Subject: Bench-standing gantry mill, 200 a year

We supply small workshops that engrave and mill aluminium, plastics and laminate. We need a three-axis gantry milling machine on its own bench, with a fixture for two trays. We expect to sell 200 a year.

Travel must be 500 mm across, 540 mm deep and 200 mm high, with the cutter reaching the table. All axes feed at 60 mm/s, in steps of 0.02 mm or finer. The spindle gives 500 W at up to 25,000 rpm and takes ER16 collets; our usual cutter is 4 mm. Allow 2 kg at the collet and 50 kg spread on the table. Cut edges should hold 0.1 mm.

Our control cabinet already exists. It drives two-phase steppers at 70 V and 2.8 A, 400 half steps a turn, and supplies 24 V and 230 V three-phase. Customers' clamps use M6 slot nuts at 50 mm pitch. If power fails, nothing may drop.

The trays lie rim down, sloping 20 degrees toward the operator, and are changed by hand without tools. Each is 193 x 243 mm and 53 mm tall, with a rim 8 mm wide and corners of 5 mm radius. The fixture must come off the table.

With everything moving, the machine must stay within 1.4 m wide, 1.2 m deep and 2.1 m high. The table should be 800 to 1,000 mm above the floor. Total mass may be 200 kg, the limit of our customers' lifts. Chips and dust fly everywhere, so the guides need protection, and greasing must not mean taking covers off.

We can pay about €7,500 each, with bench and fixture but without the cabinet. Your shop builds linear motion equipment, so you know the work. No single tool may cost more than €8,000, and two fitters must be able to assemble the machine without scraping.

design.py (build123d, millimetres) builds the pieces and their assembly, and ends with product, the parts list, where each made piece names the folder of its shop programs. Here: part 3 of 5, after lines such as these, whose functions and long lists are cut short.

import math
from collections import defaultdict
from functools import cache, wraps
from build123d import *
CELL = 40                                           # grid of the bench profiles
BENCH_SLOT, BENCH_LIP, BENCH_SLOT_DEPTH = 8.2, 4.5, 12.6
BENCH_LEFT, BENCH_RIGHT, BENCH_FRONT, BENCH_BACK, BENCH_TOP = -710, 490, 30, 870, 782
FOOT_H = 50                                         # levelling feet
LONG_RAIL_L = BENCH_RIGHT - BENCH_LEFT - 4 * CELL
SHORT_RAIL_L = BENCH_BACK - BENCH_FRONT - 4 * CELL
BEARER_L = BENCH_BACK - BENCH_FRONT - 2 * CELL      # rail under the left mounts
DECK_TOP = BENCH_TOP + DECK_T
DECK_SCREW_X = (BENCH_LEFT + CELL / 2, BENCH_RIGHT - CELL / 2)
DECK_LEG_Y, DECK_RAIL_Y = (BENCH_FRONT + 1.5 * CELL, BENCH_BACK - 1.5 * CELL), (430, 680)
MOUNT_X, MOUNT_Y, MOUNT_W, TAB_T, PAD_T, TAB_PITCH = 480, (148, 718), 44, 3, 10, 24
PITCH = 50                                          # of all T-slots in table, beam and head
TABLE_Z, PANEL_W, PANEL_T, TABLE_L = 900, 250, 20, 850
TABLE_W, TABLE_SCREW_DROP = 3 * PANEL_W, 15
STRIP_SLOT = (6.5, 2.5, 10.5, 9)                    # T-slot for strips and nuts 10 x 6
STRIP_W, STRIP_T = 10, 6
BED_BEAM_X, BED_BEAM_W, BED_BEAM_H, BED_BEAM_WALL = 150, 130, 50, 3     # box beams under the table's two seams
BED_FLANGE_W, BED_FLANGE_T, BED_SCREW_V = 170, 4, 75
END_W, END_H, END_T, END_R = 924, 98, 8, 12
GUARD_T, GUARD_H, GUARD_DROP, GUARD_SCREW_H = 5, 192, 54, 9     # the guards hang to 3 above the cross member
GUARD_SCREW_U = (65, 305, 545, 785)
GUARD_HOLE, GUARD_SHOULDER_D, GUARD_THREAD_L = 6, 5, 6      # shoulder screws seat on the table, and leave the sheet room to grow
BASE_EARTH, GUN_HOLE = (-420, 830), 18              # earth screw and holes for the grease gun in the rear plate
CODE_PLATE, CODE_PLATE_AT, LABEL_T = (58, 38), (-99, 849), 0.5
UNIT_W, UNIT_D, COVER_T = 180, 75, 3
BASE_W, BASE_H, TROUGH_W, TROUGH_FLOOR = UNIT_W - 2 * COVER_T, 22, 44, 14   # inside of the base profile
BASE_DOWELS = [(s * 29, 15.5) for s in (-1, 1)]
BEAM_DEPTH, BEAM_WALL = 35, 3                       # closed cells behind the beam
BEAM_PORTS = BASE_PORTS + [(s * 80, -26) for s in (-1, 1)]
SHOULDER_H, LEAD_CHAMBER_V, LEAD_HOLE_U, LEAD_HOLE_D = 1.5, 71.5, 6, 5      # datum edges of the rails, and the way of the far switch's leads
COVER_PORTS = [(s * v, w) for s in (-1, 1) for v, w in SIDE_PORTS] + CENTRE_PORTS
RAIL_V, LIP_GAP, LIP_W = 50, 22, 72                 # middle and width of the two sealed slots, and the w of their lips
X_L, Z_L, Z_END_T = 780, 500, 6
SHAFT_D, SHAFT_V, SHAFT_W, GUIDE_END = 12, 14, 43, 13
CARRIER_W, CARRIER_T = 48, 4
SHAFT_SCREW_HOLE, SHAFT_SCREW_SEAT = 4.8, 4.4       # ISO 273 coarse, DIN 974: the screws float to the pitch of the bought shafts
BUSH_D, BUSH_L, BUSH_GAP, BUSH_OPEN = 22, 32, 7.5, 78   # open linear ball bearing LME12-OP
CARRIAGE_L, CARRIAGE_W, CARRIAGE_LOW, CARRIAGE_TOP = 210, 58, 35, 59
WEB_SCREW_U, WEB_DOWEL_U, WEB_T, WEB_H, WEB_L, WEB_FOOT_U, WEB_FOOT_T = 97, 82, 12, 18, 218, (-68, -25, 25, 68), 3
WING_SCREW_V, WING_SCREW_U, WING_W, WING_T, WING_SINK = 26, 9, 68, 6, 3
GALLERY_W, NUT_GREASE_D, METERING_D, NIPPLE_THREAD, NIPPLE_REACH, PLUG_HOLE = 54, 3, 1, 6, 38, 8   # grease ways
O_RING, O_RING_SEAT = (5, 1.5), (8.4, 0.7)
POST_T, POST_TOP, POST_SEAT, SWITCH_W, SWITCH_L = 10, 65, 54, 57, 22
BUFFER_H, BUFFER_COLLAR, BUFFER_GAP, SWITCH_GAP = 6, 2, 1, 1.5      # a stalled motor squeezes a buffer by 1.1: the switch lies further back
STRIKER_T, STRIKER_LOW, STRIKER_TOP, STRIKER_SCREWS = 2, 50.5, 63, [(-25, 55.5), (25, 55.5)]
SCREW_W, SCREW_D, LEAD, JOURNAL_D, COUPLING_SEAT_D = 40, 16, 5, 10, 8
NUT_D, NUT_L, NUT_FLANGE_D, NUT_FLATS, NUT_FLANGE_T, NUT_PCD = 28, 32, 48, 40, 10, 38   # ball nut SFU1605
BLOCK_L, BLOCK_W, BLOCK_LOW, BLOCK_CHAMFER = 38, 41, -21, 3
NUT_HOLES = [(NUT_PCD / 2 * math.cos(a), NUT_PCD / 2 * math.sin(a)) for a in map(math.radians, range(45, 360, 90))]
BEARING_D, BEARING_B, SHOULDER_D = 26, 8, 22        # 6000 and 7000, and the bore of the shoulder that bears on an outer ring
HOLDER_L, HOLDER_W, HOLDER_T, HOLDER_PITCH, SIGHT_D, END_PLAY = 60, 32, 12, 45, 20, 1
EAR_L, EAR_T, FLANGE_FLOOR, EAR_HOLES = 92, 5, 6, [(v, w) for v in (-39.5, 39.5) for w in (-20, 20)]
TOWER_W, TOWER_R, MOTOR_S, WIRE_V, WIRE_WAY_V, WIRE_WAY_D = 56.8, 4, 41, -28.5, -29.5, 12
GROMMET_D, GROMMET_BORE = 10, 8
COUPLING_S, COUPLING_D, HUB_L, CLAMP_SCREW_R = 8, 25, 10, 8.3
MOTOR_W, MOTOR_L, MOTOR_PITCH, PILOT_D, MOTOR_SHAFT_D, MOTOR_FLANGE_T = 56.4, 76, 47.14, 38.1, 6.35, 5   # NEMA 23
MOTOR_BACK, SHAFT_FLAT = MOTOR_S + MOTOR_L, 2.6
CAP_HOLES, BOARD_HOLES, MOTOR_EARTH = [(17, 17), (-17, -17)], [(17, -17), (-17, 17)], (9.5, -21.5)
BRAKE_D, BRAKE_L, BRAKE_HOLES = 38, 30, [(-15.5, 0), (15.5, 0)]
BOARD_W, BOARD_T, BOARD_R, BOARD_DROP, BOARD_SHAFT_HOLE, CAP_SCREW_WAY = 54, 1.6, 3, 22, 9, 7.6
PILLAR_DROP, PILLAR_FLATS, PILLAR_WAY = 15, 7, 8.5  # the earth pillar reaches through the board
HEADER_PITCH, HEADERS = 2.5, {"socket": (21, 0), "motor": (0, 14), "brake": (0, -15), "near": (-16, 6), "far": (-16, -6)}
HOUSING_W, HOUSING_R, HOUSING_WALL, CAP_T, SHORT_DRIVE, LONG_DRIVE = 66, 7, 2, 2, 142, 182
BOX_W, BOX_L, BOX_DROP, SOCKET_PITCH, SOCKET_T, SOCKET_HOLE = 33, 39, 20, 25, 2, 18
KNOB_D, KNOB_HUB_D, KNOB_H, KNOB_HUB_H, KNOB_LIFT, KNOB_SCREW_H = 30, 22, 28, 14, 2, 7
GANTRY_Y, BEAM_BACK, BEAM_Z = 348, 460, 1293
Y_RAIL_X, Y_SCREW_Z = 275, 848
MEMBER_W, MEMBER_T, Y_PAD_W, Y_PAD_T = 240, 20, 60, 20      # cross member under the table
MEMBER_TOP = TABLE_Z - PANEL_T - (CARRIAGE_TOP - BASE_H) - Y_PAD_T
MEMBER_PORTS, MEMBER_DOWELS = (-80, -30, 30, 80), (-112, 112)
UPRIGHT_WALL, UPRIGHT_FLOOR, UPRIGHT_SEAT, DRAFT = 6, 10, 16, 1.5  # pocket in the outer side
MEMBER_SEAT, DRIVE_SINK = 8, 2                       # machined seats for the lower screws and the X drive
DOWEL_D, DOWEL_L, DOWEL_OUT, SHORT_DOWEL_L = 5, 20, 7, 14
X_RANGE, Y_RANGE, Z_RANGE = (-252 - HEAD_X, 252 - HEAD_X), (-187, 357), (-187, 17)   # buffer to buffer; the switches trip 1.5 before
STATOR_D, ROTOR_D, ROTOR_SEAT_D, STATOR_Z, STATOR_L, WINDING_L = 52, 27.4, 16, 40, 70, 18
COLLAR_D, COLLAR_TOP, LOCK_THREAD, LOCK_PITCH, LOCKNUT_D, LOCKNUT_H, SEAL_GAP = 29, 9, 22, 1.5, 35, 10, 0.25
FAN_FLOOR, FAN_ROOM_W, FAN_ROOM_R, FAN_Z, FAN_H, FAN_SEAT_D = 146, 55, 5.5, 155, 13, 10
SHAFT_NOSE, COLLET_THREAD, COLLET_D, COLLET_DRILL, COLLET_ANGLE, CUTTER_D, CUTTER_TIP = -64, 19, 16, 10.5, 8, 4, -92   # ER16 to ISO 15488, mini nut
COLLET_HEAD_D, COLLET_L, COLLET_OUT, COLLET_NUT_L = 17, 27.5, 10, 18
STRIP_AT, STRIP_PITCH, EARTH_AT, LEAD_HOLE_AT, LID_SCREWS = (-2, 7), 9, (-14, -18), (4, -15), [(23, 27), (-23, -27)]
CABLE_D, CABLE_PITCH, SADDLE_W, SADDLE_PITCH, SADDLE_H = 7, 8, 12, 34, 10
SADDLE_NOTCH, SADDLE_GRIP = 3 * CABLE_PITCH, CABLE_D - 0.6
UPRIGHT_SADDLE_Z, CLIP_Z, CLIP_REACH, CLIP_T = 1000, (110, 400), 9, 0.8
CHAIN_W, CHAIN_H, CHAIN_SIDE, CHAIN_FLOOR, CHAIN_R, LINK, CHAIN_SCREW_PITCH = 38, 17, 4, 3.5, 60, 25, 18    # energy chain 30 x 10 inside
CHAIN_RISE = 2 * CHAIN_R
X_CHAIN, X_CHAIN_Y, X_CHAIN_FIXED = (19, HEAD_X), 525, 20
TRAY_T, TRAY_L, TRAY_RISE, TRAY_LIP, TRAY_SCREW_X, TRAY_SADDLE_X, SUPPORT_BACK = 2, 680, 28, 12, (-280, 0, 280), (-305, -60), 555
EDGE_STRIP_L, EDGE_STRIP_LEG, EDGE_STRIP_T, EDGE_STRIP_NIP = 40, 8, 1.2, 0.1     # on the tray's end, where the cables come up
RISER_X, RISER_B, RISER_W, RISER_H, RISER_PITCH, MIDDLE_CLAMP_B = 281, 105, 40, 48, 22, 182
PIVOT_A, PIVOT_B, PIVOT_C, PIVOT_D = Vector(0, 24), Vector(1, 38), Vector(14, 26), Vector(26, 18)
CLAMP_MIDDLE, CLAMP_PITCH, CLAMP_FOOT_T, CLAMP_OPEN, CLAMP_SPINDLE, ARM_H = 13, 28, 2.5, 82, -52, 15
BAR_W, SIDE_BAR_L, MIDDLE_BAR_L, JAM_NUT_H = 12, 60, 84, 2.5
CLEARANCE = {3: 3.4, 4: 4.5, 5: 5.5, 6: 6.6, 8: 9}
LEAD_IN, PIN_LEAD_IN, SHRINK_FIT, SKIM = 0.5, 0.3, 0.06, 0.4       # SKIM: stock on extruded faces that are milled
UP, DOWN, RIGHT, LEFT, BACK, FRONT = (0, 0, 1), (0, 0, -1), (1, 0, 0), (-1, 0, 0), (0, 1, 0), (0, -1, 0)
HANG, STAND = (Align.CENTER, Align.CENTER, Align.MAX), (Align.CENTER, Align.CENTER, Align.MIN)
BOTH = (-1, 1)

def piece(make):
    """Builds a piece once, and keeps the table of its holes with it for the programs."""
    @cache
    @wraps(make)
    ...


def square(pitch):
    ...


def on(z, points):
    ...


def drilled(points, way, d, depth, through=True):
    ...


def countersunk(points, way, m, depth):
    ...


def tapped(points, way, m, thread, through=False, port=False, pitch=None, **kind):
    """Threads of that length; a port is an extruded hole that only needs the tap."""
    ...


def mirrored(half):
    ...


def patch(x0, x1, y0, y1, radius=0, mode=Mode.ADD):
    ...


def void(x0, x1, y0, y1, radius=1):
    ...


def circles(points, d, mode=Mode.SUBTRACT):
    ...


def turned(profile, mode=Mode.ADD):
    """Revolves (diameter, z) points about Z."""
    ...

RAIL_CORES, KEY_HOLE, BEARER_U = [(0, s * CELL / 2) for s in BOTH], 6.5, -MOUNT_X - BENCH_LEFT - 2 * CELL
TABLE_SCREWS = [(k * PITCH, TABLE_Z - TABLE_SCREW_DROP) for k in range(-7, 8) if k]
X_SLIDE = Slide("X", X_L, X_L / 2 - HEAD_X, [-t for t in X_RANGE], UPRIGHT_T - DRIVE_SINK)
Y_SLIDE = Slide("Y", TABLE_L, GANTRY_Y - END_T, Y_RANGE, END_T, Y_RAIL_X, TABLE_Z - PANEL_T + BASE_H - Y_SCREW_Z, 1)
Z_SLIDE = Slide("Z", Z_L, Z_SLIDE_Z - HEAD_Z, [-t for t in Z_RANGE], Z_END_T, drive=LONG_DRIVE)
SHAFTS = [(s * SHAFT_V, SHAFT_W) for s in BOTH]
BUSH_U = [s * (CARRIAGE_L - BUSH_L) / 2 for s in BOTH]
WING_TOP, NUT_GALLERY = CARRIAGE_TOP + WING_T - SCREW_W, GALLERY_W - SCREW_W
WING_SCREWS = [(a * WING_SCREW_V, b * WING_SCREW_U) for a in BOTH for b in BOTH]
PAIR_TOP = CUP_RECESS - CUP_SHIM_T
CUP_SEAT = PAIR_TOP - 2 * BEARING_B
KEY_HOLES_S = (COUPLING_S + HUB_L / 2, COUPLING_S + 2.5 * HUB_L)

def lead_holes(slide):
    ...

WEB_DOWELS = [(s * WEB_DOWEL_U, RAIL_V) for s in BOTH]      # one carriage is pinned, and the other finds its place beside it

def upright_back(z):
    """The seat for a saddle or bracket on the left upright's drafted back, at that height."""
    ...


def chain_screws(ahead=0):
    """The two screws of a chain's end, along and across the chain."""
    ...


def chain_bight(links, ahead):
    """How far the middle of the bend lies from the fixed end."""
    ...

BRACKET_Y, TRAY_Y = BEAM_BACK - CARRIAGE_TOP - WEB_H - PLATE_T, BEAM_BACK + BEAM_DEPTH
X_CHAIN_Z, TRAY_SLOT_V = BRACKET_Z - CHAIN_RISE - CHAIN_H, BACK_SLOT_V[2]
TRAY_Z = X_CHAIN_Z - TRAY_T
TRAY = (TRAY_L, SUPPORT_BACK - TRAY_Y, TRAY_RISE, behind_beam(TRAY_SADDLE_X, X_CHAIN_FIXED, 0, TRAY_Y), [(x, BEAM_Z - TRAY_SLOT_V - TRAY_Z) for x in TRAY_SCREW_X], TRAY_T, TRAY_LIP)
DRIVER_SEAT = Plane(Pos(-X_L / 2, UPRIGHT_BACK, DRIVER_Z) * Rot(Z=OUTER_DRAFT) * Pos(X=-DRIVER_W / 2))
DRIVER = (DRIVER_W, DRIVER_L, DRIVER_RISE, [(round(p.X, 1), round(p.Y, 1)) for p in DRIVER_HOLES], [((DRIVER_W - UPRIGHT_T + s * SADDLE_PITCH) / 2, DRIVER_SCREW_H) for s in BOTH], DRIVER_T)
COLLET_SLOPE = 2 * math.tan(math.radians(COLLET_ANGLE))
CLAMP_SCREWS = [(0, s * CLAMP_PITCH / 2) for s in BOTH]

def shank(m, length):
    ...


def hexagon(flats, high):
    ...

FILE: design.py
@piece
def make_stepper_rotor(tail):
    """tail: how far its flatted rear shaft stands out."""
    d = MOTOR_SHAFT_D - 0.01
    with BuildPart() as rotor:
        turned([(0, -20.6), (d - 1, -20.6), (d, -20.1), (d, 13.1), (29.6, 13.1), (29.6, MOTOR_L - 13.1), (d, MOTOR_L - 13.1), (d, MOTOR_L + tail), (0, MOTOR_L + tail)])
        if tail:
            with Locations((0, SHAFT_FLAT + 1, MOTOR_L + 2)):
                Box(d, 2, tail, align=STAND, mode=Mode.SUBTRACT)
    return rotor.part


@piece
def make_brake():
    with BuildPart() as brake:
        turned([(8, 0), (BRAKE_D, 0), (BRAKE_D, 20), (BRAKE_D - 2, 20), (BRAKE_D - 2, 27), (BRAKE_D, 27), (BRAKE_D, BRAKE_L), (8, BRAKE_L), (8, 26.1), (26.4, 26.1), (26.4, 22.9), (12.4, 22.9), (12.4, 14.9), (8, 14.9)])
        drilled(on(0, BRAKE_HOLES), UP, 3.2, BRAKE_L)
    return brake.part


@piece
def make_brake_disc():
    with BuildPart() as disc:
        turned([(0, 15), (12, 15), (12, 23), (26, 23), (26, 26), (0, 26)])
        with BuildSketch():
            Circle(MOTOR_SHAFT_D / 2)
            patch(-5, 5, SHAFT_FLAT + 0.01, 5, mode=Mode.SUBTRACT)
        extrude(amount=BRAKE_L, mode=Mode.SUBTRACT)
    return disc.part


@piece
def make_proximity_switch():
    with BuildPart() as switch:                     # its sensing face is at Z = 0
        turned([(0, 0), (7, 0), (8, -0.5), (8, -SWITCH_L), (0, -SWITCH_L)])
    return switch.part


@piece
def make_buffer(stud):
    with BuildPart() as buffer:
        hexagon(13, BUFFER_COLLAR)
        turned(shank(6, stud) + [(6, 0), (12, 0), (12, BUFFER_H - 0.5), (11, BUFFER_H), (0, BUFFER_H)])
    return buffer.part


@piece
def make_grommet(length):
    ribs = [p for z in (-5, -3.5, -2) for p in ((GROMMET_D, z), (GROMMET_D + 0.8, z + 1), (GROMMET_D, z + 1))]
    with BuildPart() as grommet:
        turned([(GROMMET_BORE, -length), (GROMMET_D - 1, -length), (GROMMET_D, 0.5 - length), *ribs, (GROMMET_D, 0), (12, 0), (12, 0.8), (GROMMET_BORE, 0.8)])
    return grommet.part


@piece
def make_lead_bush():
    d, bore = LEAD_HOLE_D, 3.6
    with BuildPart() as bush:
        turned([(bore, -3), (d - 0.5, -3), (d, -2.5), (d + 0.5, -1.2), (d, -1.2), (d, 0), (d + 2, 0), (d + 2, 0.8), (bore, 0.8)])
    return bush.part


@piece
def make_hole_plug():
    with BuildPart() as plug:
        turned([(0, -4), (PLUG_HOLE - 1, -4), (PLUG_HOLE, -3), (PLUG_HOLE + 0.8, -1.5), (PLUG_HOLE, -1.5), (PLUG_HOLE, 0), (10, 0), (10, 0.8), (0, 0.8)])
    return plug.part


@piece
def make_chain_end():
    """An energy chain's end bracket: it lies on Y = 0, and the first link hangs on it at X = 0."""
    with BuildPart() as bracket:
        with BuildSketch(Plane.YZ):
            patch(0, CHAIN_H, -CHAIN_W / 2, CHAIN_W / 2)
            void(CHAIN_FLOOR, CHAIN_H, CHAIN_SIDE - CHAIN_W / 2, CHAIN_W / 2 - CHAIN_SIDE, 0)
        extrude(amount=-LINK)
        countersunk([(x, CHAIN_FLOOR, z) for x, z in chain_screws()], FRONT, 5, CHAIN_FLOOR)
    return bracket.part


@piece
def make_slot_cover():
    mouth, lip, _, _ = STRIP_SLOT
    with BuildPart() as strip:
        with BuildSketch(Plane.XY.offset(20)):
            Polygon(*mirrored([(mouth / 2 + 1.5, 0.8), (mouth / 2 + 1.5, 0), (mouth / 2, 0), (mouth / 2, -lip), (mouth / 2 + 0.5, -lip), (mouth / 2 - 0.5, -lip - 1.5), (mouth / 2 - 1, -lip - 1.5), (mouth / 2 - 1, 0)]), align=None)
        extrude(amount=TABLE_L - 40)
    return strip.part


@piece
def make_edge_strip():
    """It grips the end of a sheet that lies on Z = 0 and runs along +X."""
    with BuildPart() as strip:
        with BuildSketch(Plane.XZ):
            patch(-EDGE_STRIP_T, EDGE_STRIP_LEG, -EDGE_STRIP_T, TRAY_T + EDGE_STRIP_T, 1)
            void(0, EDGE_STRIP_LEG, EDGE_STRIP_NIP, TRAY_T - EDGE_STRIP_NIP, 0)
        extrude(amount=EDGE_STRIP_L / 2, both=True)
    return strip.part


@piece
def make_cable_clip():
    loop = (CLIP_REACH, CABLE_D / 2 + CLIP_T)
    with BuildPart() as clip:
        with BuildSketch(Plane.XZ):
            patch(-4, CLIP_REACH, 0, 2 * CLIP_T)
            circles([loop], CABLE_D + 2 * CLIP_T, Mode.ADD)
            circles([loop], SADDLE_GRIP + 0.2)
        extrude(amount=5, both=True)
        drilled([(0, 0, 0)], UP, CLEARANCE[3], 2 * CLIP_T)
    return clip.part

@piece
def make_socket(pins):
    with BuildPart() as socket:
        with BuildSketch():
            RectangleRounded(BOX_W - 1, BOX_W - 1, 3)
            circles(square(SOCKET_PITCH), 3.2)
        extrude(amount=SOCKET_T)
        Cylinder(11, 12, align=STAND)
        with Locations((0, 0, 5)):
            Cylinder(9, 7, align=STAND, mode=Mode.SUBTRACT)
            with PolarLocations(6, pins):
                Cylinder(0.6, 5, align=STAND)
    return socket.part


PLUG_OUTLET, STRAIGHT_PLUG_L = Vector(0, 16, 13), 42


@piece
def make_plug():
    """A low angled plug; its cable leaves along +Y."""
    with BuildPart() as plug:
        turned([(22, 4), (28, 4), (29, 5), (29, 16), (26, 18.5), (0, 18.5), (0, 12), (22, 12)])
        with BuildSketch(Plane.XZ.offset(-11.5)):
            with Locations((0, PLUG_OUTLET.Z)):
                Circle(5)
        extrude(amount=11.5 - PLUG_OUTLET.Y)
    return plug.part


@piece
def make_straight_plug():
    with BuildPart() as plug:
        turned([(22, 4), (28, 4), (29, 5), (29, 16), (22, 18), (22, 31), (13, 35), (13, STRAIGHT_PLUG_L), (0, STRAIGHT_PLUG_L), (0, 12), (22, 12)])
    return plug.part


# ================================================================ bought parts of the spindle
@piece
def make_stator():
    low, high = STATOR_Z, STATOR_Z + STATOR_L
    with BuildPart() as stator:                     # laminations with their end windings
        turned([(ROTOR_D + 0.6, low), (31, low), (31, low - WINDING_L + 3), (37, low - WINDING_L), (43, low - WINDING_L), (48, low - WINDING_L + 3), (48, low), (STATOR_D + SHRINK_FIT, low + 1),
                (STATOR_D + SHRINK_FIT, high - 1), (48, high), (48, high + WINDING_L - 3), (43, high + WINDING_L), (37, high + WINDING_L), (31, high + WINDING_L - 3), (31, high), (ROTOR_D + 0.6, high)])
    return stator.part


@piece
def make_rotor_cage():
    low, high = STATOR_Z, STATOR_Z + STATOR_L
    with BuildPart() as cage:
        turned([(ROTOR_SEAT_D, low - 5), (25, low - 5), (25, low), (ROTOR_D, low), (ROTOR_D, high), (25, high), (25, high + 5), (ROTOR_SEAT_D, high + 5)])
        drilled([(12.5, 0, z) for z in (low - 2.5, high + 2.5)], LEFT, 2.5, 2, through=False)      # drilled on the balancing machine, where and as deep as it asks
    return cage.part


@piece
def make_fan():
    with BuildPart() as fan:
        turned([(FAN_SEAT_D, 0), (50, 0), (50, 1.5), (16, 1.5), (16, FAN_H), (FAN_SEAT_D, FAN_H)])
        with PolarLocations(18.5, 8):
            Box(12, 1.5, FAN_H, align=STAND)
    return fan.part


@piece
def make_spindle_locknut():
    """Its plain rim runs in the nose cap, and a pin spanner turns it by its face."""
    with BuildPart() as nut:
        turned([(0, 0), (LOCKNUT_D, 0), (LOCKNUT_D, LOCKNUT_H - 0.5), (30, LOCKNUT_H - 0.5), (30, LOCKNUT_H), (0, LOCKNUT_H)])
        tapped([(0, 0, 0)], UP, LOCK_THREAD, LOCKNUT_H, through=True, pitch=LOCK_PITCH)
        with PolarLocations(14.5, 4):
            Cylinder(1.5, 4, align=STAND, mode=Mode.SUBTRACT)
    return nut.part


COLLET_CONE = [(12.4, -COLLET_OUT), (COLLET_HEAD_D, 4 - COLLET_OUT)]      # the nut presses on these 30 degrees


@piece
def make_collet():
    """Z = 0 lies at the mouth of the taper."""
    groove, back = -3.5, COLLET_L - COLLET_OUT
    with BuildPart() as collet:
        taper = [(COLLET_D - COLLET_SLOPE * z, z) for z in (groove, back)]
        turned([(CUTTER_D - 0.04, -COLLET_OUT), *COLLET_CONE, (13.8, COLLET_CONE[1][1]), (13.8, groove), *taper, (CUTTER_D - 0.04, back)])
        with Locations((0, 0, -COLLET_OUT)), PolarLocations(5, 4):
            Box(10, 0.5, 22, align=STAND, mode=Mode.SUBTRACT)
    return collet.part


@piece
def make_collet_nut():
    top = COLLET_NUT_L - COLLET_OUT
    with BuildPart() as nut:
        turned([(22, -COLLET_OUT), (22, top - 1), (21, top), (COLLET_HEAD_D, top), *COLLET_CONE[::-1]])
        tapped([(0, 0, top)], DOWN, COLLET_THREAD, 13, through=True, pitch=1)
        with Locations((0, 0, -COLLET_OUT)), PolarLocations(11, 6):
            Box(4, 3, 2.5, align=STAND, mode=Mode.SUBTRACT)
    return nut.part


@piece
def make_cutter():
    with BuildPart() as cutter:
        Cylinder(CUTTER_D / 2, 38, align=STAND)
        with BuildSketch() as flutes:
            circles([(s * 1.9, 0) for s in BOTH], 2.2, Mode.ADD)
        for flute in flutes.faces():
            add(Solid.extrude_linear_with_rotation(flute, (0, 0, 0), (0, 0, 14), 300), mode=Mode.SUBTRACT)
    return cutter.part


@piece
def make_gland():
    with BuildPart() as gland:
        hexagon(15, 3.5)
        turned([(0, -8), (12, -8), (12, 5.5), (16.7, 5.5), (16.7, 17), (12, 22), (0, 22)])
        Hole(CABLE_D / 2)
    return gland.part


@piece
def make_earth_lug():
    with BuildPart() as lug:
        with BuildSketch():
            Circle(4)
            patch(0, 11, -1.6, 1.6)
            Circle(2.15, mode=Mode.SUBTRACT)
        extrude(amount=0.8)
        with Locations((9, 0, 0)):
            Box(5, 3.2, 2.4, align=STAND)
    return lug.part


@piece
def make_terminal_strip():
    with BuildPart() as strip:
        Box(20, 3 * STRIP_PITCH - 2, 5, align=STAND)
        for y in (-1, 0, 1):
            with Locations((0, y * STRIP_PITCH)):
                Box(20, 2.6, 7, align=STAND)
                with Locations((-6.5, 0), (6.5, 0)):
                    Cylinder(3.2, 12, align=STAND)
                    with Locations((0, 0, 7)):
                        Cylinder(2, 5, align=STAND, mode=Mode.SUBTRACT)
        drilled([(0, s * STRIP_PITCH / 2, 0) for s in BOTH], UP, 3.2, 5)
    return strip.part


# ================================================================ toggle clamp: X toward the handle, Y up, Z across
def rivet(at):
    with Locations(at):
        Cylinder(2.5, 10)
        with Locations((0, 0, -5.5), (0, 0, 5.5)):
            Cylinder(4, 1.2)


def cheeks(outline):
    for s in BOTH:
        extrude(Pos(Z=s * 2.7) * outline, s * 2)


@piece
def make_clamp_base():
    with BuildPart() as base:
        with BuildSketch():
            Polygon((-5, 0), (31, 0), (31, PIVOT_D.Y), (21, PIVOT_D.Y), (18, 15), (9, 15), (5, PIVOT_A.Y), (-5, PIVOT_A.Y), align=None)
            circles([PIVOT_A, PIVOT_D], 10, Mode.ADD)
        extrude(amount=2.5, both=True)
        with Locations((CLAMP_MIDDLE, CLAMP_FOOT_T / 2)):
            Box(38, CLAMP_FOOT_T, RISER_W)
        drilled([(CLAMP_MIDDLE + x, 0, z) for x in (-12, 0, 12) for _, z in CLAMP_SCREWS], BACK, 5.3, CLAMP_FOOT_T)
        rivet(PIVOT_A)
        rivet(PIVOT_D)
    return base.part


@piece
def make_clamp_arm():
    low, high = PIVOT_A.Y, PIVOT_A.Y + ARM_H
    with BuildSketch() as outline:
        Polygon((-64, low), (-14, low), (-2, low - 4.5), (5, low), (6, high), (0, high + 4), (-14, high), (-64, high), align=None)
        circles([PIVOT_A, PIVOT_B], 10, Mode.ADD)
        circles([PIVOT_A], 5.1)
    with BuildPart() as arm:
        cheeks(outline.sketch)
        with Locations((-63, (low + high) / 2)):
            Box(2, ARM_H, 6)
        rivet(PIVOT_B)
    return arm.part


@piece
def make_clamp_link():
    with BuildSketch() as outline:
        SlotCenterPoint((PIVOT_C + PIVOT_D) / 2, PIVOT_D, 9)
        circles([PIVOT_D], 5.1)
    with BuildPart() as link:
        cheeks(outline.sketch)
        rivet(PIVOT_C)
    return link.part


def handle_outline():
    with BuildSketch() as outline:
        Polygon((-2, 35), (11, 23), (41, 23), (41, 26), (88, 27), (88, 37), (41, 39), (41, 41), (30, 41), (4, 46), (-2, 41), align=None)
        circles([PIVOT_B, PIVOT_C], 9, Mode.ADD)
        circles([PIVOT_B, PIVOT_C], 5.1)
    return outline.sketch


@piece
def make_clamp_handle():
    with BuildPart() as handle:
        extrude(handle_outline(), 2.5, both=True)
    return handle.part


@piece
def make_clamp_grip():
    with BuildPart() as grip:
        with BuildSketch() as outline:
            Polygon((41, 22), (85, 23), (102, 15), (109, 30), (89, 44), (41, 43), align=None)
            fillet(outline.vertices().filter_by(lambda v: v.X > 50), 5)
        extrude(amount=6.5, both=True)
        fillet(grip.edges().filter_by(lambda e: abs(e.center().Z) > 6 and e.center().X > 42), 4)
        extrude(handle_outline(), 2.5, both=True, mode=Mode.SUBTRACT)
    return grip.part


# ================================================================ where every copy goes, in the order of assembly
PLACES, BODIES, GROUPS = defaultdict(list), defaultdict(list), defaultdict(int)
JOINS, JOINTS, STOPS, LOOPS, COUPLES, DRIVES, BENDS, CABLES = ([] for _ in range(8))
HERE = Location()
SWITCH_FACE = POST_T / 2 + BUFFER_GAP + BUFFER_H - SWITCH_GAP
OFF_FIXTURE = {"y": 300}                            # X and Z have their whole range once the head is behind the fixture


def facing(point, way, x=None):
    return Plane(point, x_dir=x, z_dir=way).location


class Station:
    """A place where pieces are put together: its frame, the body that they belong to, and its steps."""

    def __init__(self, frame=HERE, body="frame", steps=None):
        self.frame, self.body, self.steps = frame, body, [] if steps is None else steps

    def aside(self, frame=HERE, body=None):
        return Station(self.frame * frame, body or self.body)

    def at(self, frame, body=None):
        return Station(self.frame * frame, body or self.body, self.steps)

    def point(self, p):
        return [round(v, 3) for v in (self.frame * Pos(Vector(p))).position]

    def way(self, way):
        return [round(a - b, 5) for a, b in zip((self.frame * Pos(Vector(way))).position, self.frame.position)]

    def step(self, names, way, travel):
        self.steps.append({"put": names, "from": self.way(way), "travel": travel} if way else {"put": names})
        return names

    def unit(self, parts, way=None, travel=0):
        """One step for parts (name, place, body)."""
        names = []
        for name, place, body in parts:
            PLACES[name].append(self.frame * place)
            names.append(f"{name}-{len(PLACES[name])}")
            BODIES[body or self.body].append(names[-1])
        return self.step(names, way, travel)

    def put(self, name, place=HERE, way=None, travel=0, body=None):
        return self.unit([(name, place, body)], way, travel)[0]

    def several(self, name, points, way, travel, body=None):
        """Copies whose Z looks along the way that they come from."""
        return self.unit([(name, facing(p, way), body) for p in points], way, travel)

    def screws(self, name, points, way, body=None):
        return self.several(name, points, way, int(name.rpartition("x")[2]) + 2, body)

    def by_way_of(self, *moves):
        """The last step comes in along several straight moves, given from its place outward."""
        self.steps[-1]["path"] = [list(move) for move in moves]

    def fit(self, name, other, way, travel):
        GROUPS[name] += 1
        self.steps.append({"group": f"{name} {GROUPS[name]}", "steps": other.steps})
        self.step([f"@{name} {GROUPS[name]}"], way, travel)

    def bearing(self, name, place, way, travel, turning):
        return self.unit([(f"{name} inner ring", place, turning), (f"{name} outer ring", place, None)], way, travel)


def lead(d, finish, corners):
    """A cable along corners (body, point) or (body, point, bend radius)."""
    points = [Vector(c[1]) for c in corners]
    ways = [(b - a).normalized() for a, b in zip(points, points[1:])]
    through = [(corners[0][0], points[0], ways[0])]
    for corner, p, before, after in zip(corners[1:], points[1:], ways, ways[1:]):
        back = (corner[2] if len(corner) > 2 else 3.15 * d) * math.tan(math.radians(before.get_angle(after)) / 2)
        through += [(corner[0], p - before * back, before), (corner[0], p + after * back, after)] if back > 0.3 else [(corner[0], p, after)]
    through.append((corners[-1][0], points[-1], ways[-1]))
    apart = [a for a, b in zip(through, through[1:]) if (a[1] - b[1]).length > 0.6] + through[-1:]
    CABLES.append({"d": d, "finish": finish, "through": [[body, [round(v, 2) for v in p], [round(v, 3) for v in way]] for body, p, way in apart]})


def wire(station, d, finish, points):
    lead(d, finish, [(station.body, station.point(p)) for p in points])


def fit_guides(unit, slide, moving):
    """Strips, shaft carriers, carriages and stops; gives each buffer beside a switch with its striker, from the far end on."""
    for s in (-slide.side, slide.side):
        rail = unit.at(Pos(X=s * slide.rail_v))
        stopped = s == slide.side or slide is Y_SLIDE       # the gantry meets a buffer on each rail, and so stays square
        rail.put(f"{slide.name} threaded strip", Pos(Y=BASE_H - STRIP_SLOT[1] - STRIP_T / 2), DOWN, slide.length)
        guide = rail.aside()
        guide.put(f"{slide.name} shaft carrier")
        guide.unit([(f"{slide.name} guide shaft", Pos(x, w), None) for x, w in SHAFTS], BACK, 15)
        guide.screws("Cap screw M4x16", [(x, BASE_H + SHAFT_SCREW_SEAT, u) for x, _ in SHAFTS for u in slide.shaft_screws], FRONT)
        # On X and Z the carrier is pushed against its milled shoulder. On Y the first is set straight by a dial, and the second is tightened as the gantry runs along it.
        rail.fit("guide", guide, BACK, 40)
        rail.screws("Cap screw M5x12", [(0, BASE_H + CARRIER_T, u) for u in (slide.carrier_screws[1:-1] if stopped else slide.carrier_screws)], BACK)
        truck, strikers, stops = rail.aside(Pos(Z=slide.at) * Rot(Y=90 - 90 * s), moving), [], []
        truck.put("Carriage")
        for end in (-s, s):
            truck.unit([("Linear bearing", Pos(x, w, end * max(BUSH_U)), None) for x, w in SHAFTS], (0, 0, end), BUSH_L + 2)
            if stopped:
                face = truck.at(Pos(Z=end * CARRIAGE_L / 2) * Rot(Y=90 - 90 * end))
                strikers.append(face.put("Striker", HERE, UP, 5))
                face.screws("Button screw M3x8", on(STRIKER_T, STRIKER_SCREWS), UP)
        for k in BOTH:                              # set on the rail, until the play is gone
            truck.screws("Set screw M4x4", [(k * CARRIAGE_W / 2, SHAFT_W, u) for u in BUSH_U], (k, 0, 0))
        outer, inner = [(k * CARRIAGE_W / 2, GALLERY_W, 0) for k in (1, -1)]
        if slide is Y_SLIDE:
            truck.put("Angled nipple", facing(outer, RIGHT, (0, 0, s)), RIGHT, 7)
            truck.screws("Set screw M5x5", [inner], LEFT)
        else:                                       # one nipple feeds both carriages and the nut of Z
            truck.several("Set screw M5x5" if slide is Z_SLIDE and s > 0 else "Funnel nipple", [outer], RIGHT, 7)
        rail.fit("carriage", truck, DOWN, slide.at + CARRIAGE_L / 2 + 2)
        # Each buffer is turned by its collar until its stud is flush with the end of the base or table, where the wall will bear on it, and locked.
        for u, way, stud, striker in zip(slide.posts, (1, -1), slide.buffer_studs, strikers):
            stop, v, inward, outward = rail.aside(Pos(Z=u)), s * SHAFT_V, (0, 0, way), (0, 0, -way)
            stop.put("Stop post", Rot(Y=90 + 90 * s))
            stops.append([stop.put(f"Buffer M6x{stud}", facing((-v, SWITCH_W, way * (POST_T / 2 + BUFFER_GAP)), inward, RIGHT), inward, stud + 2), striker])
            stop.put("Thin nut M6", facing((-v, SWITCH_W, -way * POST_T / 2), outward, RIGHT), outward, stud)
            if s == slide.side:
                stop.several("Proximity switch", [(v, SWITCH_W, way * SWITCH_FACE)], inward, SWITCH_L)
                for k in BOTH:
                    stop.put("Thin nut M8x1", facing((v, SWITCH_W, k * POST_T / 2), (0, 0, k), RIGHT), (0, 0, k), 10)
            rail.fit("stop", stop, BACK, 45)
            rail.screws("Cap screw M5x40", [(0, POST_SEAT, u)], BACK)
    return stops


def screw_set(unit, slide, moving, fixed):
    """Ball screw and nut in their block, and the floating bearing in its holder."""
    drive = unit.aside(Pos(Y=slide.screw_w), moving)
    pair = drive.unit([(f"{slide.name} ball screw", HERE, f"{slide.name} screw"), (f"{slide.name} ball nut", Pos(Z=slide.at + BLOCK_L / 2), None)])
    drive.put("Nut block", Pos(Z=slide.at), DOWN, slide.at + BLOCK_L)
    drive.screws("Cap screw M5x20", on(slide.at + BLOCK_L / 2 + NUT_FLANGE_T, NUT_HOLES), UP)
    seat = BLOCK_W / 2 - O_RING_SEAT[1]
    if slide is Y_SLIDE:
        drive.put("Angled nipple", facing((seat, NUT_GALLERY, slide.at), RIGHT, UP), RIGHT, 7)
        drive.screws("Set screw M5x5", [(-seat, NUT_GALLERY, slide.at)], LEFT)
    else:                                           # squeezed by a fifth, the rings join the block's gallery to the carriages'
        for s in BOTH:
            drive.several("O-ring 5x1.5", [(s * (seat + RAIL_V - CARRIAGE_W / 2) / 2, NUT_GALLERY, slide.at)], (s, 0, 0), 3)
    end = drive.aside(body=fixed)
    end.put("Bearing holder")
    inner, _ = end.bearing("Floating bearing", Pos(Z=END_PLAY), DOWN, 12, f"{slide.name} screw")
    drive.fit("floating bearing", end, DOWN, 20)    # pressed on by a sleeve on its inner ring, through the holder's open side
    JOINS.append([inner, pair[0], "press"])
    return drive, pair


def hold_bearing(wall, slide, screw_name, seat):
    """The holder's screws, which bear so far outside the wall at u = 0; they are tightened with the nut run up to this end."""
    wall.screws(screw_name, [(s * HOLDER_PITCH / 2, slide.screw_w, -seat) for s in BOTH], DOWN)


def line_wire_hole(station, unit, slide, wall):
    """A grommet from inside, in the wall that carries the motor."""
    place = unit.frame * facing((-slide.side * WIRE_V, slide.screw_w, slide.length), DOWN)
    length = min(slide.wall, 14)
    JOINS.append([Station(body=unit.body, steps=station.steps).put(f"Grommet {length}", place, unit.way(DOWN), length + 2), wall, "press"])


def earth(station, place):
    """A ring lug under a toothed washer, on a screw that holds nothing else."""
    stud = station.at(place)
    stud.put("Earth lug", HERE, UP, 5)
    stud.put("Lock washer", Pos(Z=0.8), UP, 5)
    stud.screws("Button screw M4x8", [(0, 0, 1.3)], UP)
    return stud.point((11.5, 0, 1.6))


def fit_drive(unit, slide, screw, outlet=None):
    """Fixed bearings, coupling, motor, board and housing on the wall at the axis's end; gives the motor's two parts and the plug's outlet."""
    drive, turning, long = unit.at(Pos(0, slide.screw_w, slide.length + slide.wall) * Rot(Z=90 + 90 * slide.side)), f"{slide.name} screw", slide.drive == LONG_DRIVE
    drive.put("Bearing flange", HERE, UP, 40)
    for k in range(2):
        drive.bearing("Fixed bearing", Pos(Z=CUP_SEAT + k * BEARING_B), UP, 35, turning)
    drive.put("Screw locknut", Pos(Z=PAIR_TOP), UP, 20, turning)
    drive.put("Screw shim", Pos(Z=PAIR_TOP), UP, 20)        # built up so that the motor flange nips the outer rings by 0.03
    drive.put("Motor flange", HERE, UP, 22)
    drive.screws("Button screw M4x10", on(EAR_T, EAR_HOLES), UP)
    hubs = drive.unit([("Coupling screw hub", Pos(Z=KEY_HOLES_S[0]), turning), ("Coupling spider", Pos(Z=COUPLING_S + HUB_L), turning), ("Coupling motor hub", Pos(Z=KEY_HOLES_S[1]), turning)], UP, 36)
    kind = "Z stepper" if long else "Stepper"
    motor = drive.unit([(kind, Pos(Z=MOTOR_S), None), (f"{kind} rotor", Pos(Z=MOTOR_S), turning)], UP, 25)
    drive.screws("Cap screw M4x12", on(MOTOR_S + MOTOR_FLANGE_T, square(MOTOR_PITCH)), UP)
    drive.several("Cap screw M3x10", [(3, CLAMP_SCREW_R, s) for s in KEY_HOLES_S], RIGHT, 38, turning)
    JOINS.extend([[hubs[0], screw, "clamp"], [hubs[2], motor[1], "clamp"]])
    if long:
        drive.unit([("Brake", Pos(Z=MOTOR_BACK), None), ("Brake disc", Pos(Z=MOTOR_BACK), turning)], UP, 85)
        drive.screws("Cap screw M3x35", on(MOTOR_BACK + BRAKE_L, BRAKE_HOLES), UP)
    board, pillar = slide.drive - BOARD_DROP, slide.drive - PILLAR_DROP
    drive.put("Long earth pillar" if long else "Short earth pillar", Pos(*MOTOR_EARTH, MOTOR_BACK), UP, 8)
    drive.several("Long spacer" if long else "Short spacer", on(MOTOR_BACK, BOARD_HOLES), UP, 10)
    drive.put("Axis board", Pos(Z=board), UP, 45)
    drive.screws("Cap screw M3x50" if long else "Cap screw M3x10", on(board + BOARD_T, BOARD_HOLES), UP)
    drive.several("Long sleeve" if long else "Short sleeve", on(MOTOR_BACK, CAP_HOLES), UP, 50)      # faced to suit, so that the cap nips the housing
    # The leads of motor, brake and switches are plugged in and taped to the motor's sides, where the housing's ribs leave them room.
    drive.put("Long motor housing" if long else "Motor housing", HERE, UP, slide.drive + 20)
    box = drive.at(facing((HOUSING_W / 2, 0, slide.drive - BOX_DROP), RIGHT, BACK))
    box.put("Socket box", HERE, UP, 10)
    box.put("Socket" if outlet else "Cabinet socket", Pos(Z=BOX_L), UP, 10)
    box.screws("Cap screw M3x45", on(BOX_L + SOCKET_T, square(SOCKET_PITCH)), UP)
    # Through the housing's open end, the socket's tail is pushed onto J1 and its earth lug is screwed to the pillar.
    lug = earth(drive, Pos(*MOTOR_EARTH, pillar))
    drive.put("Knob cap" if long else "Housing cap", Pos(Z=slide.drive - CAP_T), UP, 20)
    drive.screws("Cap screw M4x70" if long else "Cap screw M4x30", on(slide.drive, CAP_HOLES), UP)
    if long:
        drive.put("Knob", Pos(Z=slide.drive + KNOB_LIFT), UP, 20, turning)
        drive.screws("Set screw M4x8", [(0, SHAFT_FLAT + 8, slide.drive + KNOB_LIFT + KNOB_SCREW_H)], BACK, turning)
    plug = box.at(Pos(Z=BOX_L) * Rot(Z=outlet or 0))
    if outlet:
        plug.put("Plug", HERE, UP, 12)

    top, arch, side = board + BOARD_T, board + BOARD_T + 14, MOTOR_W / 2 + 1.4
    onto = lambda header, height=arch: [(*HEADERS[header], height), (*HEADERS[header], top)]
    back, beside = HOUSING_W / 2 + BOX_L, HEADERS["socket"][0] + 8.5
    for k in range(-4, 5):                          # the nine cores of the socket's tail
        pin = (HEADERS["socket"][0], k * HEADER_PITCH)
        wire(drive, 1.2, "grey rubber", [(back, 1.3 * k, slide.drive - BOX_DROP), (beside, 1.3 * k, top + 4), (beside, 1.3 * k, arch + 1), (*pin, arch + 1), (*pin, top)])
    wire(drive, 2.4, "black rubber", [(0, side, MOTOR_BACK - 14), (0, side, arch)] + onto("motor"))
    if long:
        wire(drive, 2, "red rubber", [(0, -BRAKE_D / 2, MOTOR_BACK + 10), (0, -side, MOTOR_BACK + 10), (0, -side, arch)] + onto("brake"))
    to_socket = [(26.4, MOTOR_EARTH[1], pillar + 1.6), (26.4, -6.9, top + 3.5), (back, -6.9, slide.drive - BOX_DROP)]
    lead(1.4, "green rubber", [(unit.body, p) for p in [lug, *map(drive.point, to_socket)]])

    # The far switch's leads run through a chamber of the base, or in a covered slot of the table.
    v, tail, start, end = slide.rail_v + SHAFT_V, SWITCH_L - SWITCH_FACE, 3.2, slide.length - 3.2
    way = [(slide.rail_v + PITCH if slide is Y_SLIDE else LEAD_CHAMBER_V, w) for w in (BASE_H + 10, BASE_H - 6.5)]
    for header, w, path in (("near", 1.3, [(v, SWITCH_W, slide.posts[1] + tail), (v, SWITCH_W, end), (slide.rail_v, SCREW_W, end)]),
                            ("far", -1.3, [(v, SWITCH_W, slide.posts[0] - tail), (v, SWITCH_W, start), *on(LEAD_HOLE_U, way), *on(slide.length - LEAD_HOLE_U, way[::-1])])):
        inside = path + [(side, slide.screw_w - slide.side * w, path[-1][2])]
        corners = [unit.point((slide.side * a, b, u)) for a, b, u in inside] + [drive.point(p) for p in [(-side, w, arch)] + onto(header)]
        for s, finish in zip(BOTH, ("brown rubber", "blue rubber")):
            lead(1.3, finish, [(unit.body, Vector(p) + Vector(1, 1, 1) * 0.5 * s) for p in corners])
    return motor, plug


def axis(slide, unit, moving, way, limits, stops, pair, motor, brake=False, **more):
    """A slide, its turning screw and their drive; way: the slide's positive direction."""
    name, along = slide.name.lower(), unit.way(UP)
    sense = round(Vector(along).dot(Vector(way)))
    JOINTS.append({"name": name, "type": "slide", "on": unit.body if name != "z" else moving, "moves": moving if name != "z" else unit.body, "at": unit.point((0, slide.screw_w, slide.at)), "axis": way, "range": limits, **more})
    JOINTS.append({"name": f"{name} screw", "type": "hinge", "on": unit.body, "moves": f"{slide.name} screw", "at": unit.point((0, slide.screw_w, slide.length)), "axis": along})
    sense *= -1 if name == "z" else 1
    COUPLES.append({"follows": f"{name} screw", "drive": name, "ratio": -sense * 360 / LEAD, "between": pair, "unit": True})
    STOPS.extend({"joint": name, "at": at, "between": meeting} for at, meeting in zip(limits[::sense], stops))
    # 0.8 N m running and 1.8 N m holding through a lead of 5 at 90 %
    DRIVES.append({"joint": name, "by": motor, "rated": 900, "peak": 2000, "speed": 60, "brake": brake})


def feed_unit(unit, slide, moving):
    """The enclosed unit of beam or head, without its end walls."""
    base = unit.put(f"{slide.name} base")
    JOINS.extend([bush, base, "press"] for bush in unit.several("Lead bush", lead_holes(slide), BACK, 5))
    stops = fit_guides(unit, slide, moving)
    drive, pair = screw_set(unit, slide, moving, unit.body)
    unit.fit("screw", drive, BACK, 60)
    # A feeler on each side centres the block between the carriages. Its height is a stack of milled faces.
    unit.screws("Button screw M5x12", [(v, CARRIAGE_TOP + WING_T - WING_SINK, slide.at + u) for v, u in WING_SCREWS], BACK, moving)
    lips = []
    for name, place, edges in (("side cover", HERE, [(1, -1)]), ("clip cover" if slide is Z_SLIDE else "side cover", Pos(Z=slide.length) * Rot(Y=180), [(-1, 1)]), ("centre cover", HERE, [(-1, -1), (1, 1)])):
        shell = unit.aside()
        shut = shell.put(f"{slide.name} {name}", place)
        if shut.startswith(("X side", "Z clip")):
            JOINS.append([shell.at(place).several("Hole plug", [(UNIT_W / 2, GALLERY_W, slide.length / 2)], RIGHT, 6)[0], shut, "press"])
        lips += shell.unit([(f"{slide.name} {'lip' if way > 0 else 'counter lip'}", Pos(s * RAIL_V - way * LIP_GAP / 2, LIP_W), None) for s, way in edges], UP, slide.length + 2)
        unit.fit("cover", shell, BACK if name == "centre cover" else (edges[0][0], 0, 0), 45)
    pinned = unit.aside(body=moving)                # this web takes its four dowels on the press, before it stands on the bearings
    plain_at, pinned_at = (facing((s * RAIL_V, CARRIAGE_TOP, slide.at), BACK, UP) for s in BOTH)
    webs = [unit.put("Web", plain_at, BACK, WEB_H + 2, moving), pinned.put("Web", pinned_at)]
    for w, way in ((CARRIAGE_TOP, FRONT), (CARRIAGE_TOP + WEB_H, BACK)):
        dowels(pinned, [(v, w, slide.at + u) for u, v in WEB_DOWELS], way, webs[1], SHORT_DOWEL_L)
    unit.fit("pinned web", pinned, BACK, WEB_H + DOWEL_OUT + 2)
    unit.screws("Button screw M4x12", [(s * RAIL_V, CARRIAGE_TOP + WEB_FOOT_T, slide.at + u) for s in BOTH for u in WEB_FOOT_U], BACK, moving)
    BENDS.extend([lip, webs[k]] for lip, k in zip(lips, (1, 0, 0, 1)))
    return base, stops, pair


def slide_plate_on(unit, slide):
    return unit.at(facing((0, CARRIAGE_TOP + WEB_H, slide.at), BACK, UP), "saddle")


def dowels(station, points, way, into, length=DOWEL_L, out=DOWEL_OUT):
    for pin in station.several(f"Dowel 5x{length}", [Vector(p) - Vector(way) * (length - out) for p in points], way, length + 2):
        JOINS.append([pin, into, "press"])


def saddle(station, place, nut_under=0):
    hold = station.at(place)
    hold.put("Short saddle", HERE, UP, 6)
    hold.screws("Cap screw M5x20" if nut_under else "Button screw M5x16", [(s * SADDLE_PITCH / 2, 0, SADDLE_H) for s in BOTH], UP)
    if nut_under:
        hold.several("Nut M5", [(s * SADDLE_PITCH / 2, 0, -nut_under) for s in BOTH], DOWN, 8)


def energy_chain(station, chain, moving, nut_under, bracket_t, hung=False):
    """X runs toward the bight and Y up. The moving end stands on its bracket or hangs under it; the fixed end's screws go into the deck if it has no nuts."""
    ahead, low = chain[1], CHAIN_H / 2
    last = Pos(ahead, CHAIN_RISE + low) * Rot(X=180 * hung) * Pos(Y=-low)
    for end, sheet in ((station, nut_under), (station.at(last, moving), bracket_t)):
        end.put("Chain end", HERE, BACK, 30)
        end.several("Sunk screw M5x16", [(x, CHAIN_FLOOR, z) for x, z in chain_screws()], BACK, 40)
        if sheet:
            end.several("Nut M5", [(x, -sheet, z) for x, z in chain_screws()], FRONT, 12)
    turn, high = chain_bight(*chain) + CHAIN_R, low + CHAIN_RISE
    for s in BOTH:
        run = [(station.body, 0, low), (station.body, turn, low), (moving, turn, high), (moving, ahead, high)]
        lead(CHAIN_H, "black plastic", [(body, station.point((x, y, s * (CHAIN_W - CHAIN_H) / 2)), CHAIN_R) for body, x, y in run])


def toggle_clamp(station, name, opened, bar):
    """A clamp with its spindle and pressure bar, shut or opened."""
    about = lambda p, angle: Pos(p) * Rot(Z=angle) * Pos(-p)
    heading = lambda v: math.degrees(math.atan2(v.Y, v.X))
    b = (about(PIVOT_A, -CLAMP_OPEN) * Pos(PIVOT_B)).position
    bc, cd, bd = (PIVOT_C - PIVOT_B).length, (PIVOT_D - PIVOT_C).length, (PIVOT_D - b).length
    c = b + (PIVOT_D - b).normalized().rotate(Axis.Z, math.degrees(math.acos((bc * bc + bd * bd - cd * cd) / (2 * bc * bd)))) * bc
    swing, lift = heading(c - PIVOT_D) - heading(PIVOT_C - PIVOT_D), heading(c - b) - heading(PIVOT_C - PIVOT_B)
    arm, link, handle = HERE, HERE, HERE
    if opened:
        arm, link, handle = about(PIVOT_A, -CLAMP_OPEN), about(PIVOT_D, swing), Pos(b - PIVOT_B) * about(PIVOT_B, lift)
    clamp = station.aside()
    parts = clamp.unit([("Clamp base", HERE, None), ("Clamp arm", arm, f"{name} arm"), ("Clamp link", link, f"{name} link"), ("Clamp handle", handle, f"{name} handle"), ("Clamp grip", handle, f"{name} handle")])
    spindle = clamp.at(arm * Pos(CLAMP_SPINDLE, PIVOT_A.Y), f"{name} arm")
    # All three bars shut at the risers' height over the plate; the flange nuts set each, and a jam nut locks it on its stud.
    under = RISER_H - PIVOT_A.Y if opened else -PIVOT_A.Y
    if opened:
        spindle.put("Flange nut M5", facing((0, ARM_H, 0), BACK), LEFT, 22)
        spindle.put("Thin nut M5", facing((0, under - JAM_NUT_H, 0), BACK), LEFT, 22)
        spindle.put(bar, Pos(Y=under + BAR_W / 2), LEFT, 22)
        spindle.screws("Stud M5x55", [(0, under + BAR_W - 55, 0)], FRONT)
    else:
        spindle.screws("Stud M5x45", [(0, ARM_H + 6, 0)], BACK)
        spindle.several("Flange nut M5", [(0, ARM_H, 0)], BACK, 8)
    spindle.several("Flange nut M5", [(0, 0, 0)], FRONT, 26)
    if not opened:
        spindle.several("Thin nut M5", [(0, under + BAR_W + JAM_NUT_H, 0)], FRONT, BAR_W + 4)
        spindle.put(bar, Pos(Y=under + BAR_W / 2), FRONT, BAR_W + 1)
    station.fit("toggle clamp", clamp, BACK, 20)
    station.screws("Black cap screw M5x16", [(CLAMP_MIDDLE, CLAMP_FOOT_T, z) for _, z in CLAMP_SCREWS], BACK)
    pivot = lambda place, p: {"at": station.point((place * Pos(p)).position), "axis": station.way(UP)}
    shut = swing - lift if opened else 0
    JOINTS.append({"name": f"{name} link", "type": "hinge", "on": "frame", "moves": f"{name} link", **pivot(HERE, PIVOT_D)})
    # Shut, it lies 1.6 past centre on its stop; only when open do handle and link hold it, by their tight rivet
    JOINTS.append({"name": name, "type": "hinge", "on": f"{name} link", "moves": f"{name} handle", **pivot(link, PIVOT_C), "range": [shut, shut + lift - swing], "holds_by": [parts[3], parts[2]]})
    JOINTS.append({"name": f"{name} arm", "type": "hinge", "on": "frame", "moves": f"{name} arm", **pivot(HERE, PIVOT_A)})
    LOOPS.append({"between": [f"{name} handle", f"{name} arm"], **pivot(arm, PIVOT_B)})
    STOPS.append({"joint": name, "at": shut, "between": [parts[3], parts[0]]})

def build_bench(shop):
    corners = [(BENCH_LEFT + CELL, BENCH_FRONT + CELL), (BENCH_RIGHT - CELL, BENCH_FRONT + CELL), (BENCH_RIGHT - CELL, BENCH_BACK - CELL), (BENCH_LEFT + CELL, BENCH_BACK - CELL)]
    shop.unit([("Levelling foot", Pos(p), None) for p in corners])
    shop.several("Nut M12", on(FOOT_H - 10.8, corners), UP, 45)
    shop.unit([("Leg", Pos(*p, FOOT_H) * Rot(Z=90 * k), None) for k, p in enumerate(corners)], UP, 35)

    def rail(station, name, place, length):
        """The screws' heads slide along the slots of what the rail meets, and are tightened through the key holes."""
        aside = station.aside(place)
        aside.put(name)
        aside.screws("Button screw M8x20", on(-BENCH_LIP, RAIL_CORES), DOWN)
        aside.screws("Button screw M8x20", on(length + BENCH_LIP, RAIL_CORES), UP)
        return aside

    across = lambda y, z: facing((BENCH_LEFT + 2 * CELL, y, z), RIGHT, BACK)
    along = lambda x, y, z: facing((x, y, z), BACK, LEFT)
    ends, top = (BENCH_FRONT + CELL / 2, BENCH_BACK - CELL / 2), BENCH_TOP - CELL
    for x in DECK_SCREW_X:
        side = rail(shop, "Short rail", along(x, BENCH_FRONT + 2 * CELL, top), SHORT_RAIL_L)
        for y in DECK_RAIL_Y:
            Station(steps=side.steps).put("Slot nut M8", Pos(x, y, BENCH_TOP - BENCH_LIP), BACK, BENCH_BACK - y)
        shop.fit("side rail", side, UP, 2 * CELL + 5)
    frame = shop.aside()
    frame.fit("bearer", rail(frame, "Bearer", along(-MOUNT_X, BENCH_FRONT + CELL, top), BEARER_L), None, 0)
    for y in ends:
        frame.fit("long rail", rail(frame, "Long rail", across(y, top), LONG_RAIL_L), RIGHT, 180)
    shop.fit("top frame", frame, UP, 2 * CELL + 5)
    deck, mounts = shop.aside(), [(s * MOUNT_X, y) for s in BOTH for y in MOUNT_Y]
    deck.put("Deck", Pos(Z=BENCH_TOP))
    deck.screws("Sunk screw M8x35", on(BENCH_TOP, mounts), DOWN)
    deck.several("Washer M8", on(DECK_TOP, mounts), UP, 30)     # set with thread locker, these nuts make studs of the screws, which bear the locknuts' drag without a key
    deck.several("Thin nut M8", on(DECK_TOP + 1.6, mounts), UP, 30)
    shop.fit("deck", deck, UP, 20)
    shop.screws("Sunk screw M8x20", [(x, y, DECK_TOP) for x in DECK_SCREW_X for y in DECK_LEG_Y + DECK_RAIL_Y], UP)
    shop.unit([("Mount pad", Pos(x, y, DECK_TOP) * Rot(Z=0 if x > 0 else 180), None) for x, y in mounts], UP, 30)
    return mounts


def build_bed(bed):
    """Table, Y guides, cross member and screw, between the end plates."""
    under, rear = TABLE_Z - PANEL_T, END_T + TABLE_L
    bed.put("Table panel", facing((0, rear, under), FRONT, RIGHT))
    right = bed.put("Table panel", facing((PANEL_W, rear, under), FRONT, RIGHT), RIGHT, 10)
    bed.put("Table panel", facing((-PANEL_W, rear, under), FRONT, RIGHT), LEFT, 10)
    unit = bed.at(facing((0, END_T, under + BASE_H), BACK, RIGHT))
    for s in BOTH:
        seam = unit.at(Pos(s * BED_BEAM_X, BASE_H))
        seam.unit([("Y threaded strip", Pos(k * BED_SCREW_V, -STRIP_SLOT[1] - STRIP_T / 2), None) for k in BOTH], DOWN, TABLE_L)
        seam.put("Bed beam", HERE, BACK, 10)
        seam.screws("Cap screw M5x12", [(k * BED_SCREW_V, BED_FLANGE_T, u) for k in BOTH for u in Y_SLIDE.carrier_screws], BACK)
    stops = fit_guides(unit, Y_SLIDE, "gantry")
    JOINS.append([unit.put("Slot cover", Pos(Y_RAIL_X + PITCH, BASE_H), BACK, 6), right, "snap"])
    unit.unit([("Y pad", facing((s * Y_RAIL_X, CARRIAGE_TOP, Y_SLIDE.at), BACK, UP), "gantry") for s in BOTH], BACK, 10)
    cross, face = unit.aside(body="gantry"), CARRIAGE_TOP + Y_PAD_T
    member = cross.put("Cross member", facing((0, face + MEMBER_T / 2, Y_SLIDE.at), RIGHT, UP))
    drive, pair = screw_set(cross, Y_SLIDE, "gantry", "frame")
    cross.fit("screw", drive, FRONT, 20)
    cross.screws("Cap screw M5x16", [(v, face - WING_T, Y_SLIDE.at + u) for v, u in WING_SCREWS], FRONT)
    for s in BOTH:
        dowels(cross, [(s * X_L / 2, face + MEMBER_T / 2, Y_SLIDE.at + u) for u in MEMBER_DOWELS], (s, 0, 0), member)
    unit.fit("cross member", cross, BACK, 60)
    unit.screws("Cap screw M5x50", [(a * Y_RAIL_X, face + MEMBER_T, Y_SLIDE.at + b * WEB_SCREW_U) for a in BOTH for b in BOTH], BACK, "gantry")
    front, plate = unit.aside(), facing((0, END_T, 0), FRONT, RIGHT)
    outside = Station(plate, steps=front.steps)
    JOINS.append([outside.put("Front plate"), outside.put("Code plate", Pos(*CODE_PLATE_AT, END_T), UP, 5), "glue"])
    unit.fit("front plate", front, DOWN, 20)
    front, back = bed.at(plate), bed.at(facing((0, rear, 0), BACK, LEFT))
    wall = back.aside()
    line_wire_hole(wall, unit, Y_SLIDE, wall.put("Rear plate"))
    lug = earth(wall, facing((-BASE_EARTH[0], BASE_EARTH[1], END_T), UP, FRONT))
    back.fit("rear plate", wall, UP, 30)
    for end in (front, back):
        end.screws("Button screw M6x20", on(END_T, TABLE_SCREWS), UP)
    hold_bearing(unit, Y_SLIDE, "Button screw M6x16", END_T)
    for s in BOTH:
        bed.put("Right guard" if s > 0 else "Left guard", facing((s * (TABLE_W + GUARD_T) / 2 - GUARD_T / 2, END_T, under), RIGHT, BACK), UP, GUARD_DROP + 25)
        bed.several("Shoulder screw", [(s * TABLE_W / 2, END_T + u, under + GUARD_SCREW_H) for u in GUARD_SCREW_U], (s, 0, 0), GUARD_T + GUARD_THREAD_L + 2)
    motor, _ = fit_drive(unit, Y_SLIDE, pair[0])
    axis(Y_SLIDE, unit, "gantry", BACK, Y_RANGE, stops, pair, motor)
    return (front, back), lug


def build_gantry(gantry):
    """The beam between its uprights, on the cross member; gives the beam and its plug."""
    beam = gantry.at(facing((X_L / 2, BEAM_BACK, BEAM_Z), LEFT, DOWN))
    unit = beam.aside()
    base, stops, pair = feed_unit(unit, X_SLIDE, "saddle")
    dowels(unit, on(0, BASE_DOWELS), DOWN, base)
    dowels(unit, on(X_L, BASE_DOWELS), UP, base)
    for x in TRAY_SCREW_X:
        unit.put("Slot nut M5", facing((TRAY_SLOT_V, STRIP_SLOT[1] - BEAM_DEPTH, X_L / 2 - x), FRONT, RIGHT), DOWN, X_L / 2 - x + 12)
    gantry.put("Right upright", facing((X_L / 2, 0, 0), RIGHT, BACK), RIGHT, 12)
    beam.fit("beam", unit, UP, 15)
    left, inner_face = gantry.aside(), facing((-X_L / 2, 0, 0), RIGHT, BACK)
    line_wire_hole(left, beam, X_SLIDE, left.put("Left upright", inner_face))
    gantry.fit("left upright", left, LEFT, 70)
    saddle(gantry, inner_face * upright_back(UPRIGHT_SADDLE_Z).location)
    for s, u, way in ((1, -UPRIGHT_SEAT, DOWN), (-1, X_L + UPRIGHT_SEAT, UP)):
        gantry.screws("Cap screw M6x25", [(s * (X_L / 2 + MEMBER_SEAT), GANTRY_Y + y, MEMBER_TOP - MEMBER_T / 2) for y in MEMBER_PORTS], (s, 0, 0))
        beam.several("Cap screw M6x30", on(u, BEAM_PORTS), way, 62)
        beam.several("Cap screw M4x25", on(u, COVER_PORTS), way, 57)
    hold_bearing(beam, X_SLIDE, "Cap screw M6x25", UPRIGHT_SEAT)
    motor, plug = fit_drive(beam, X_SLIDE, pair[0], 60)
    axis(X_SLIDE, beam, "saddle", RIGHT, X_RANGE, stops, pair, motor, after=OFF_FIXTURE)
    for name, place, sheet in (("Cable tray", Pos(0, TRAY_Y, TRAY_Z), TRAY), ("Chain driver", DRIVER_SEAT.location, DRIVER)):
        support = gantry.at(place)
        support.put(name, HERE, BACK, 10)
        support.screws("Button screw M5x10", [(x, sheet[5], z) for x, z in sheet[4]], BACK)
    JOINS.append([gantry.put("Edge strip", Pos(-TRAY_L / 2, X_CHAIN_Y, TRAY_Z), LEFT, EDGE_STRIP_LEG + 2), "Cable tray-1", "clamp"])
    for x in TRAY_SADDLE_X:
        saddle(gantry, Pos(x, X_CHAIN_Y, X_CHAIN_Z) * Rot(Z=90), TRAY_T)
    return beam, plug
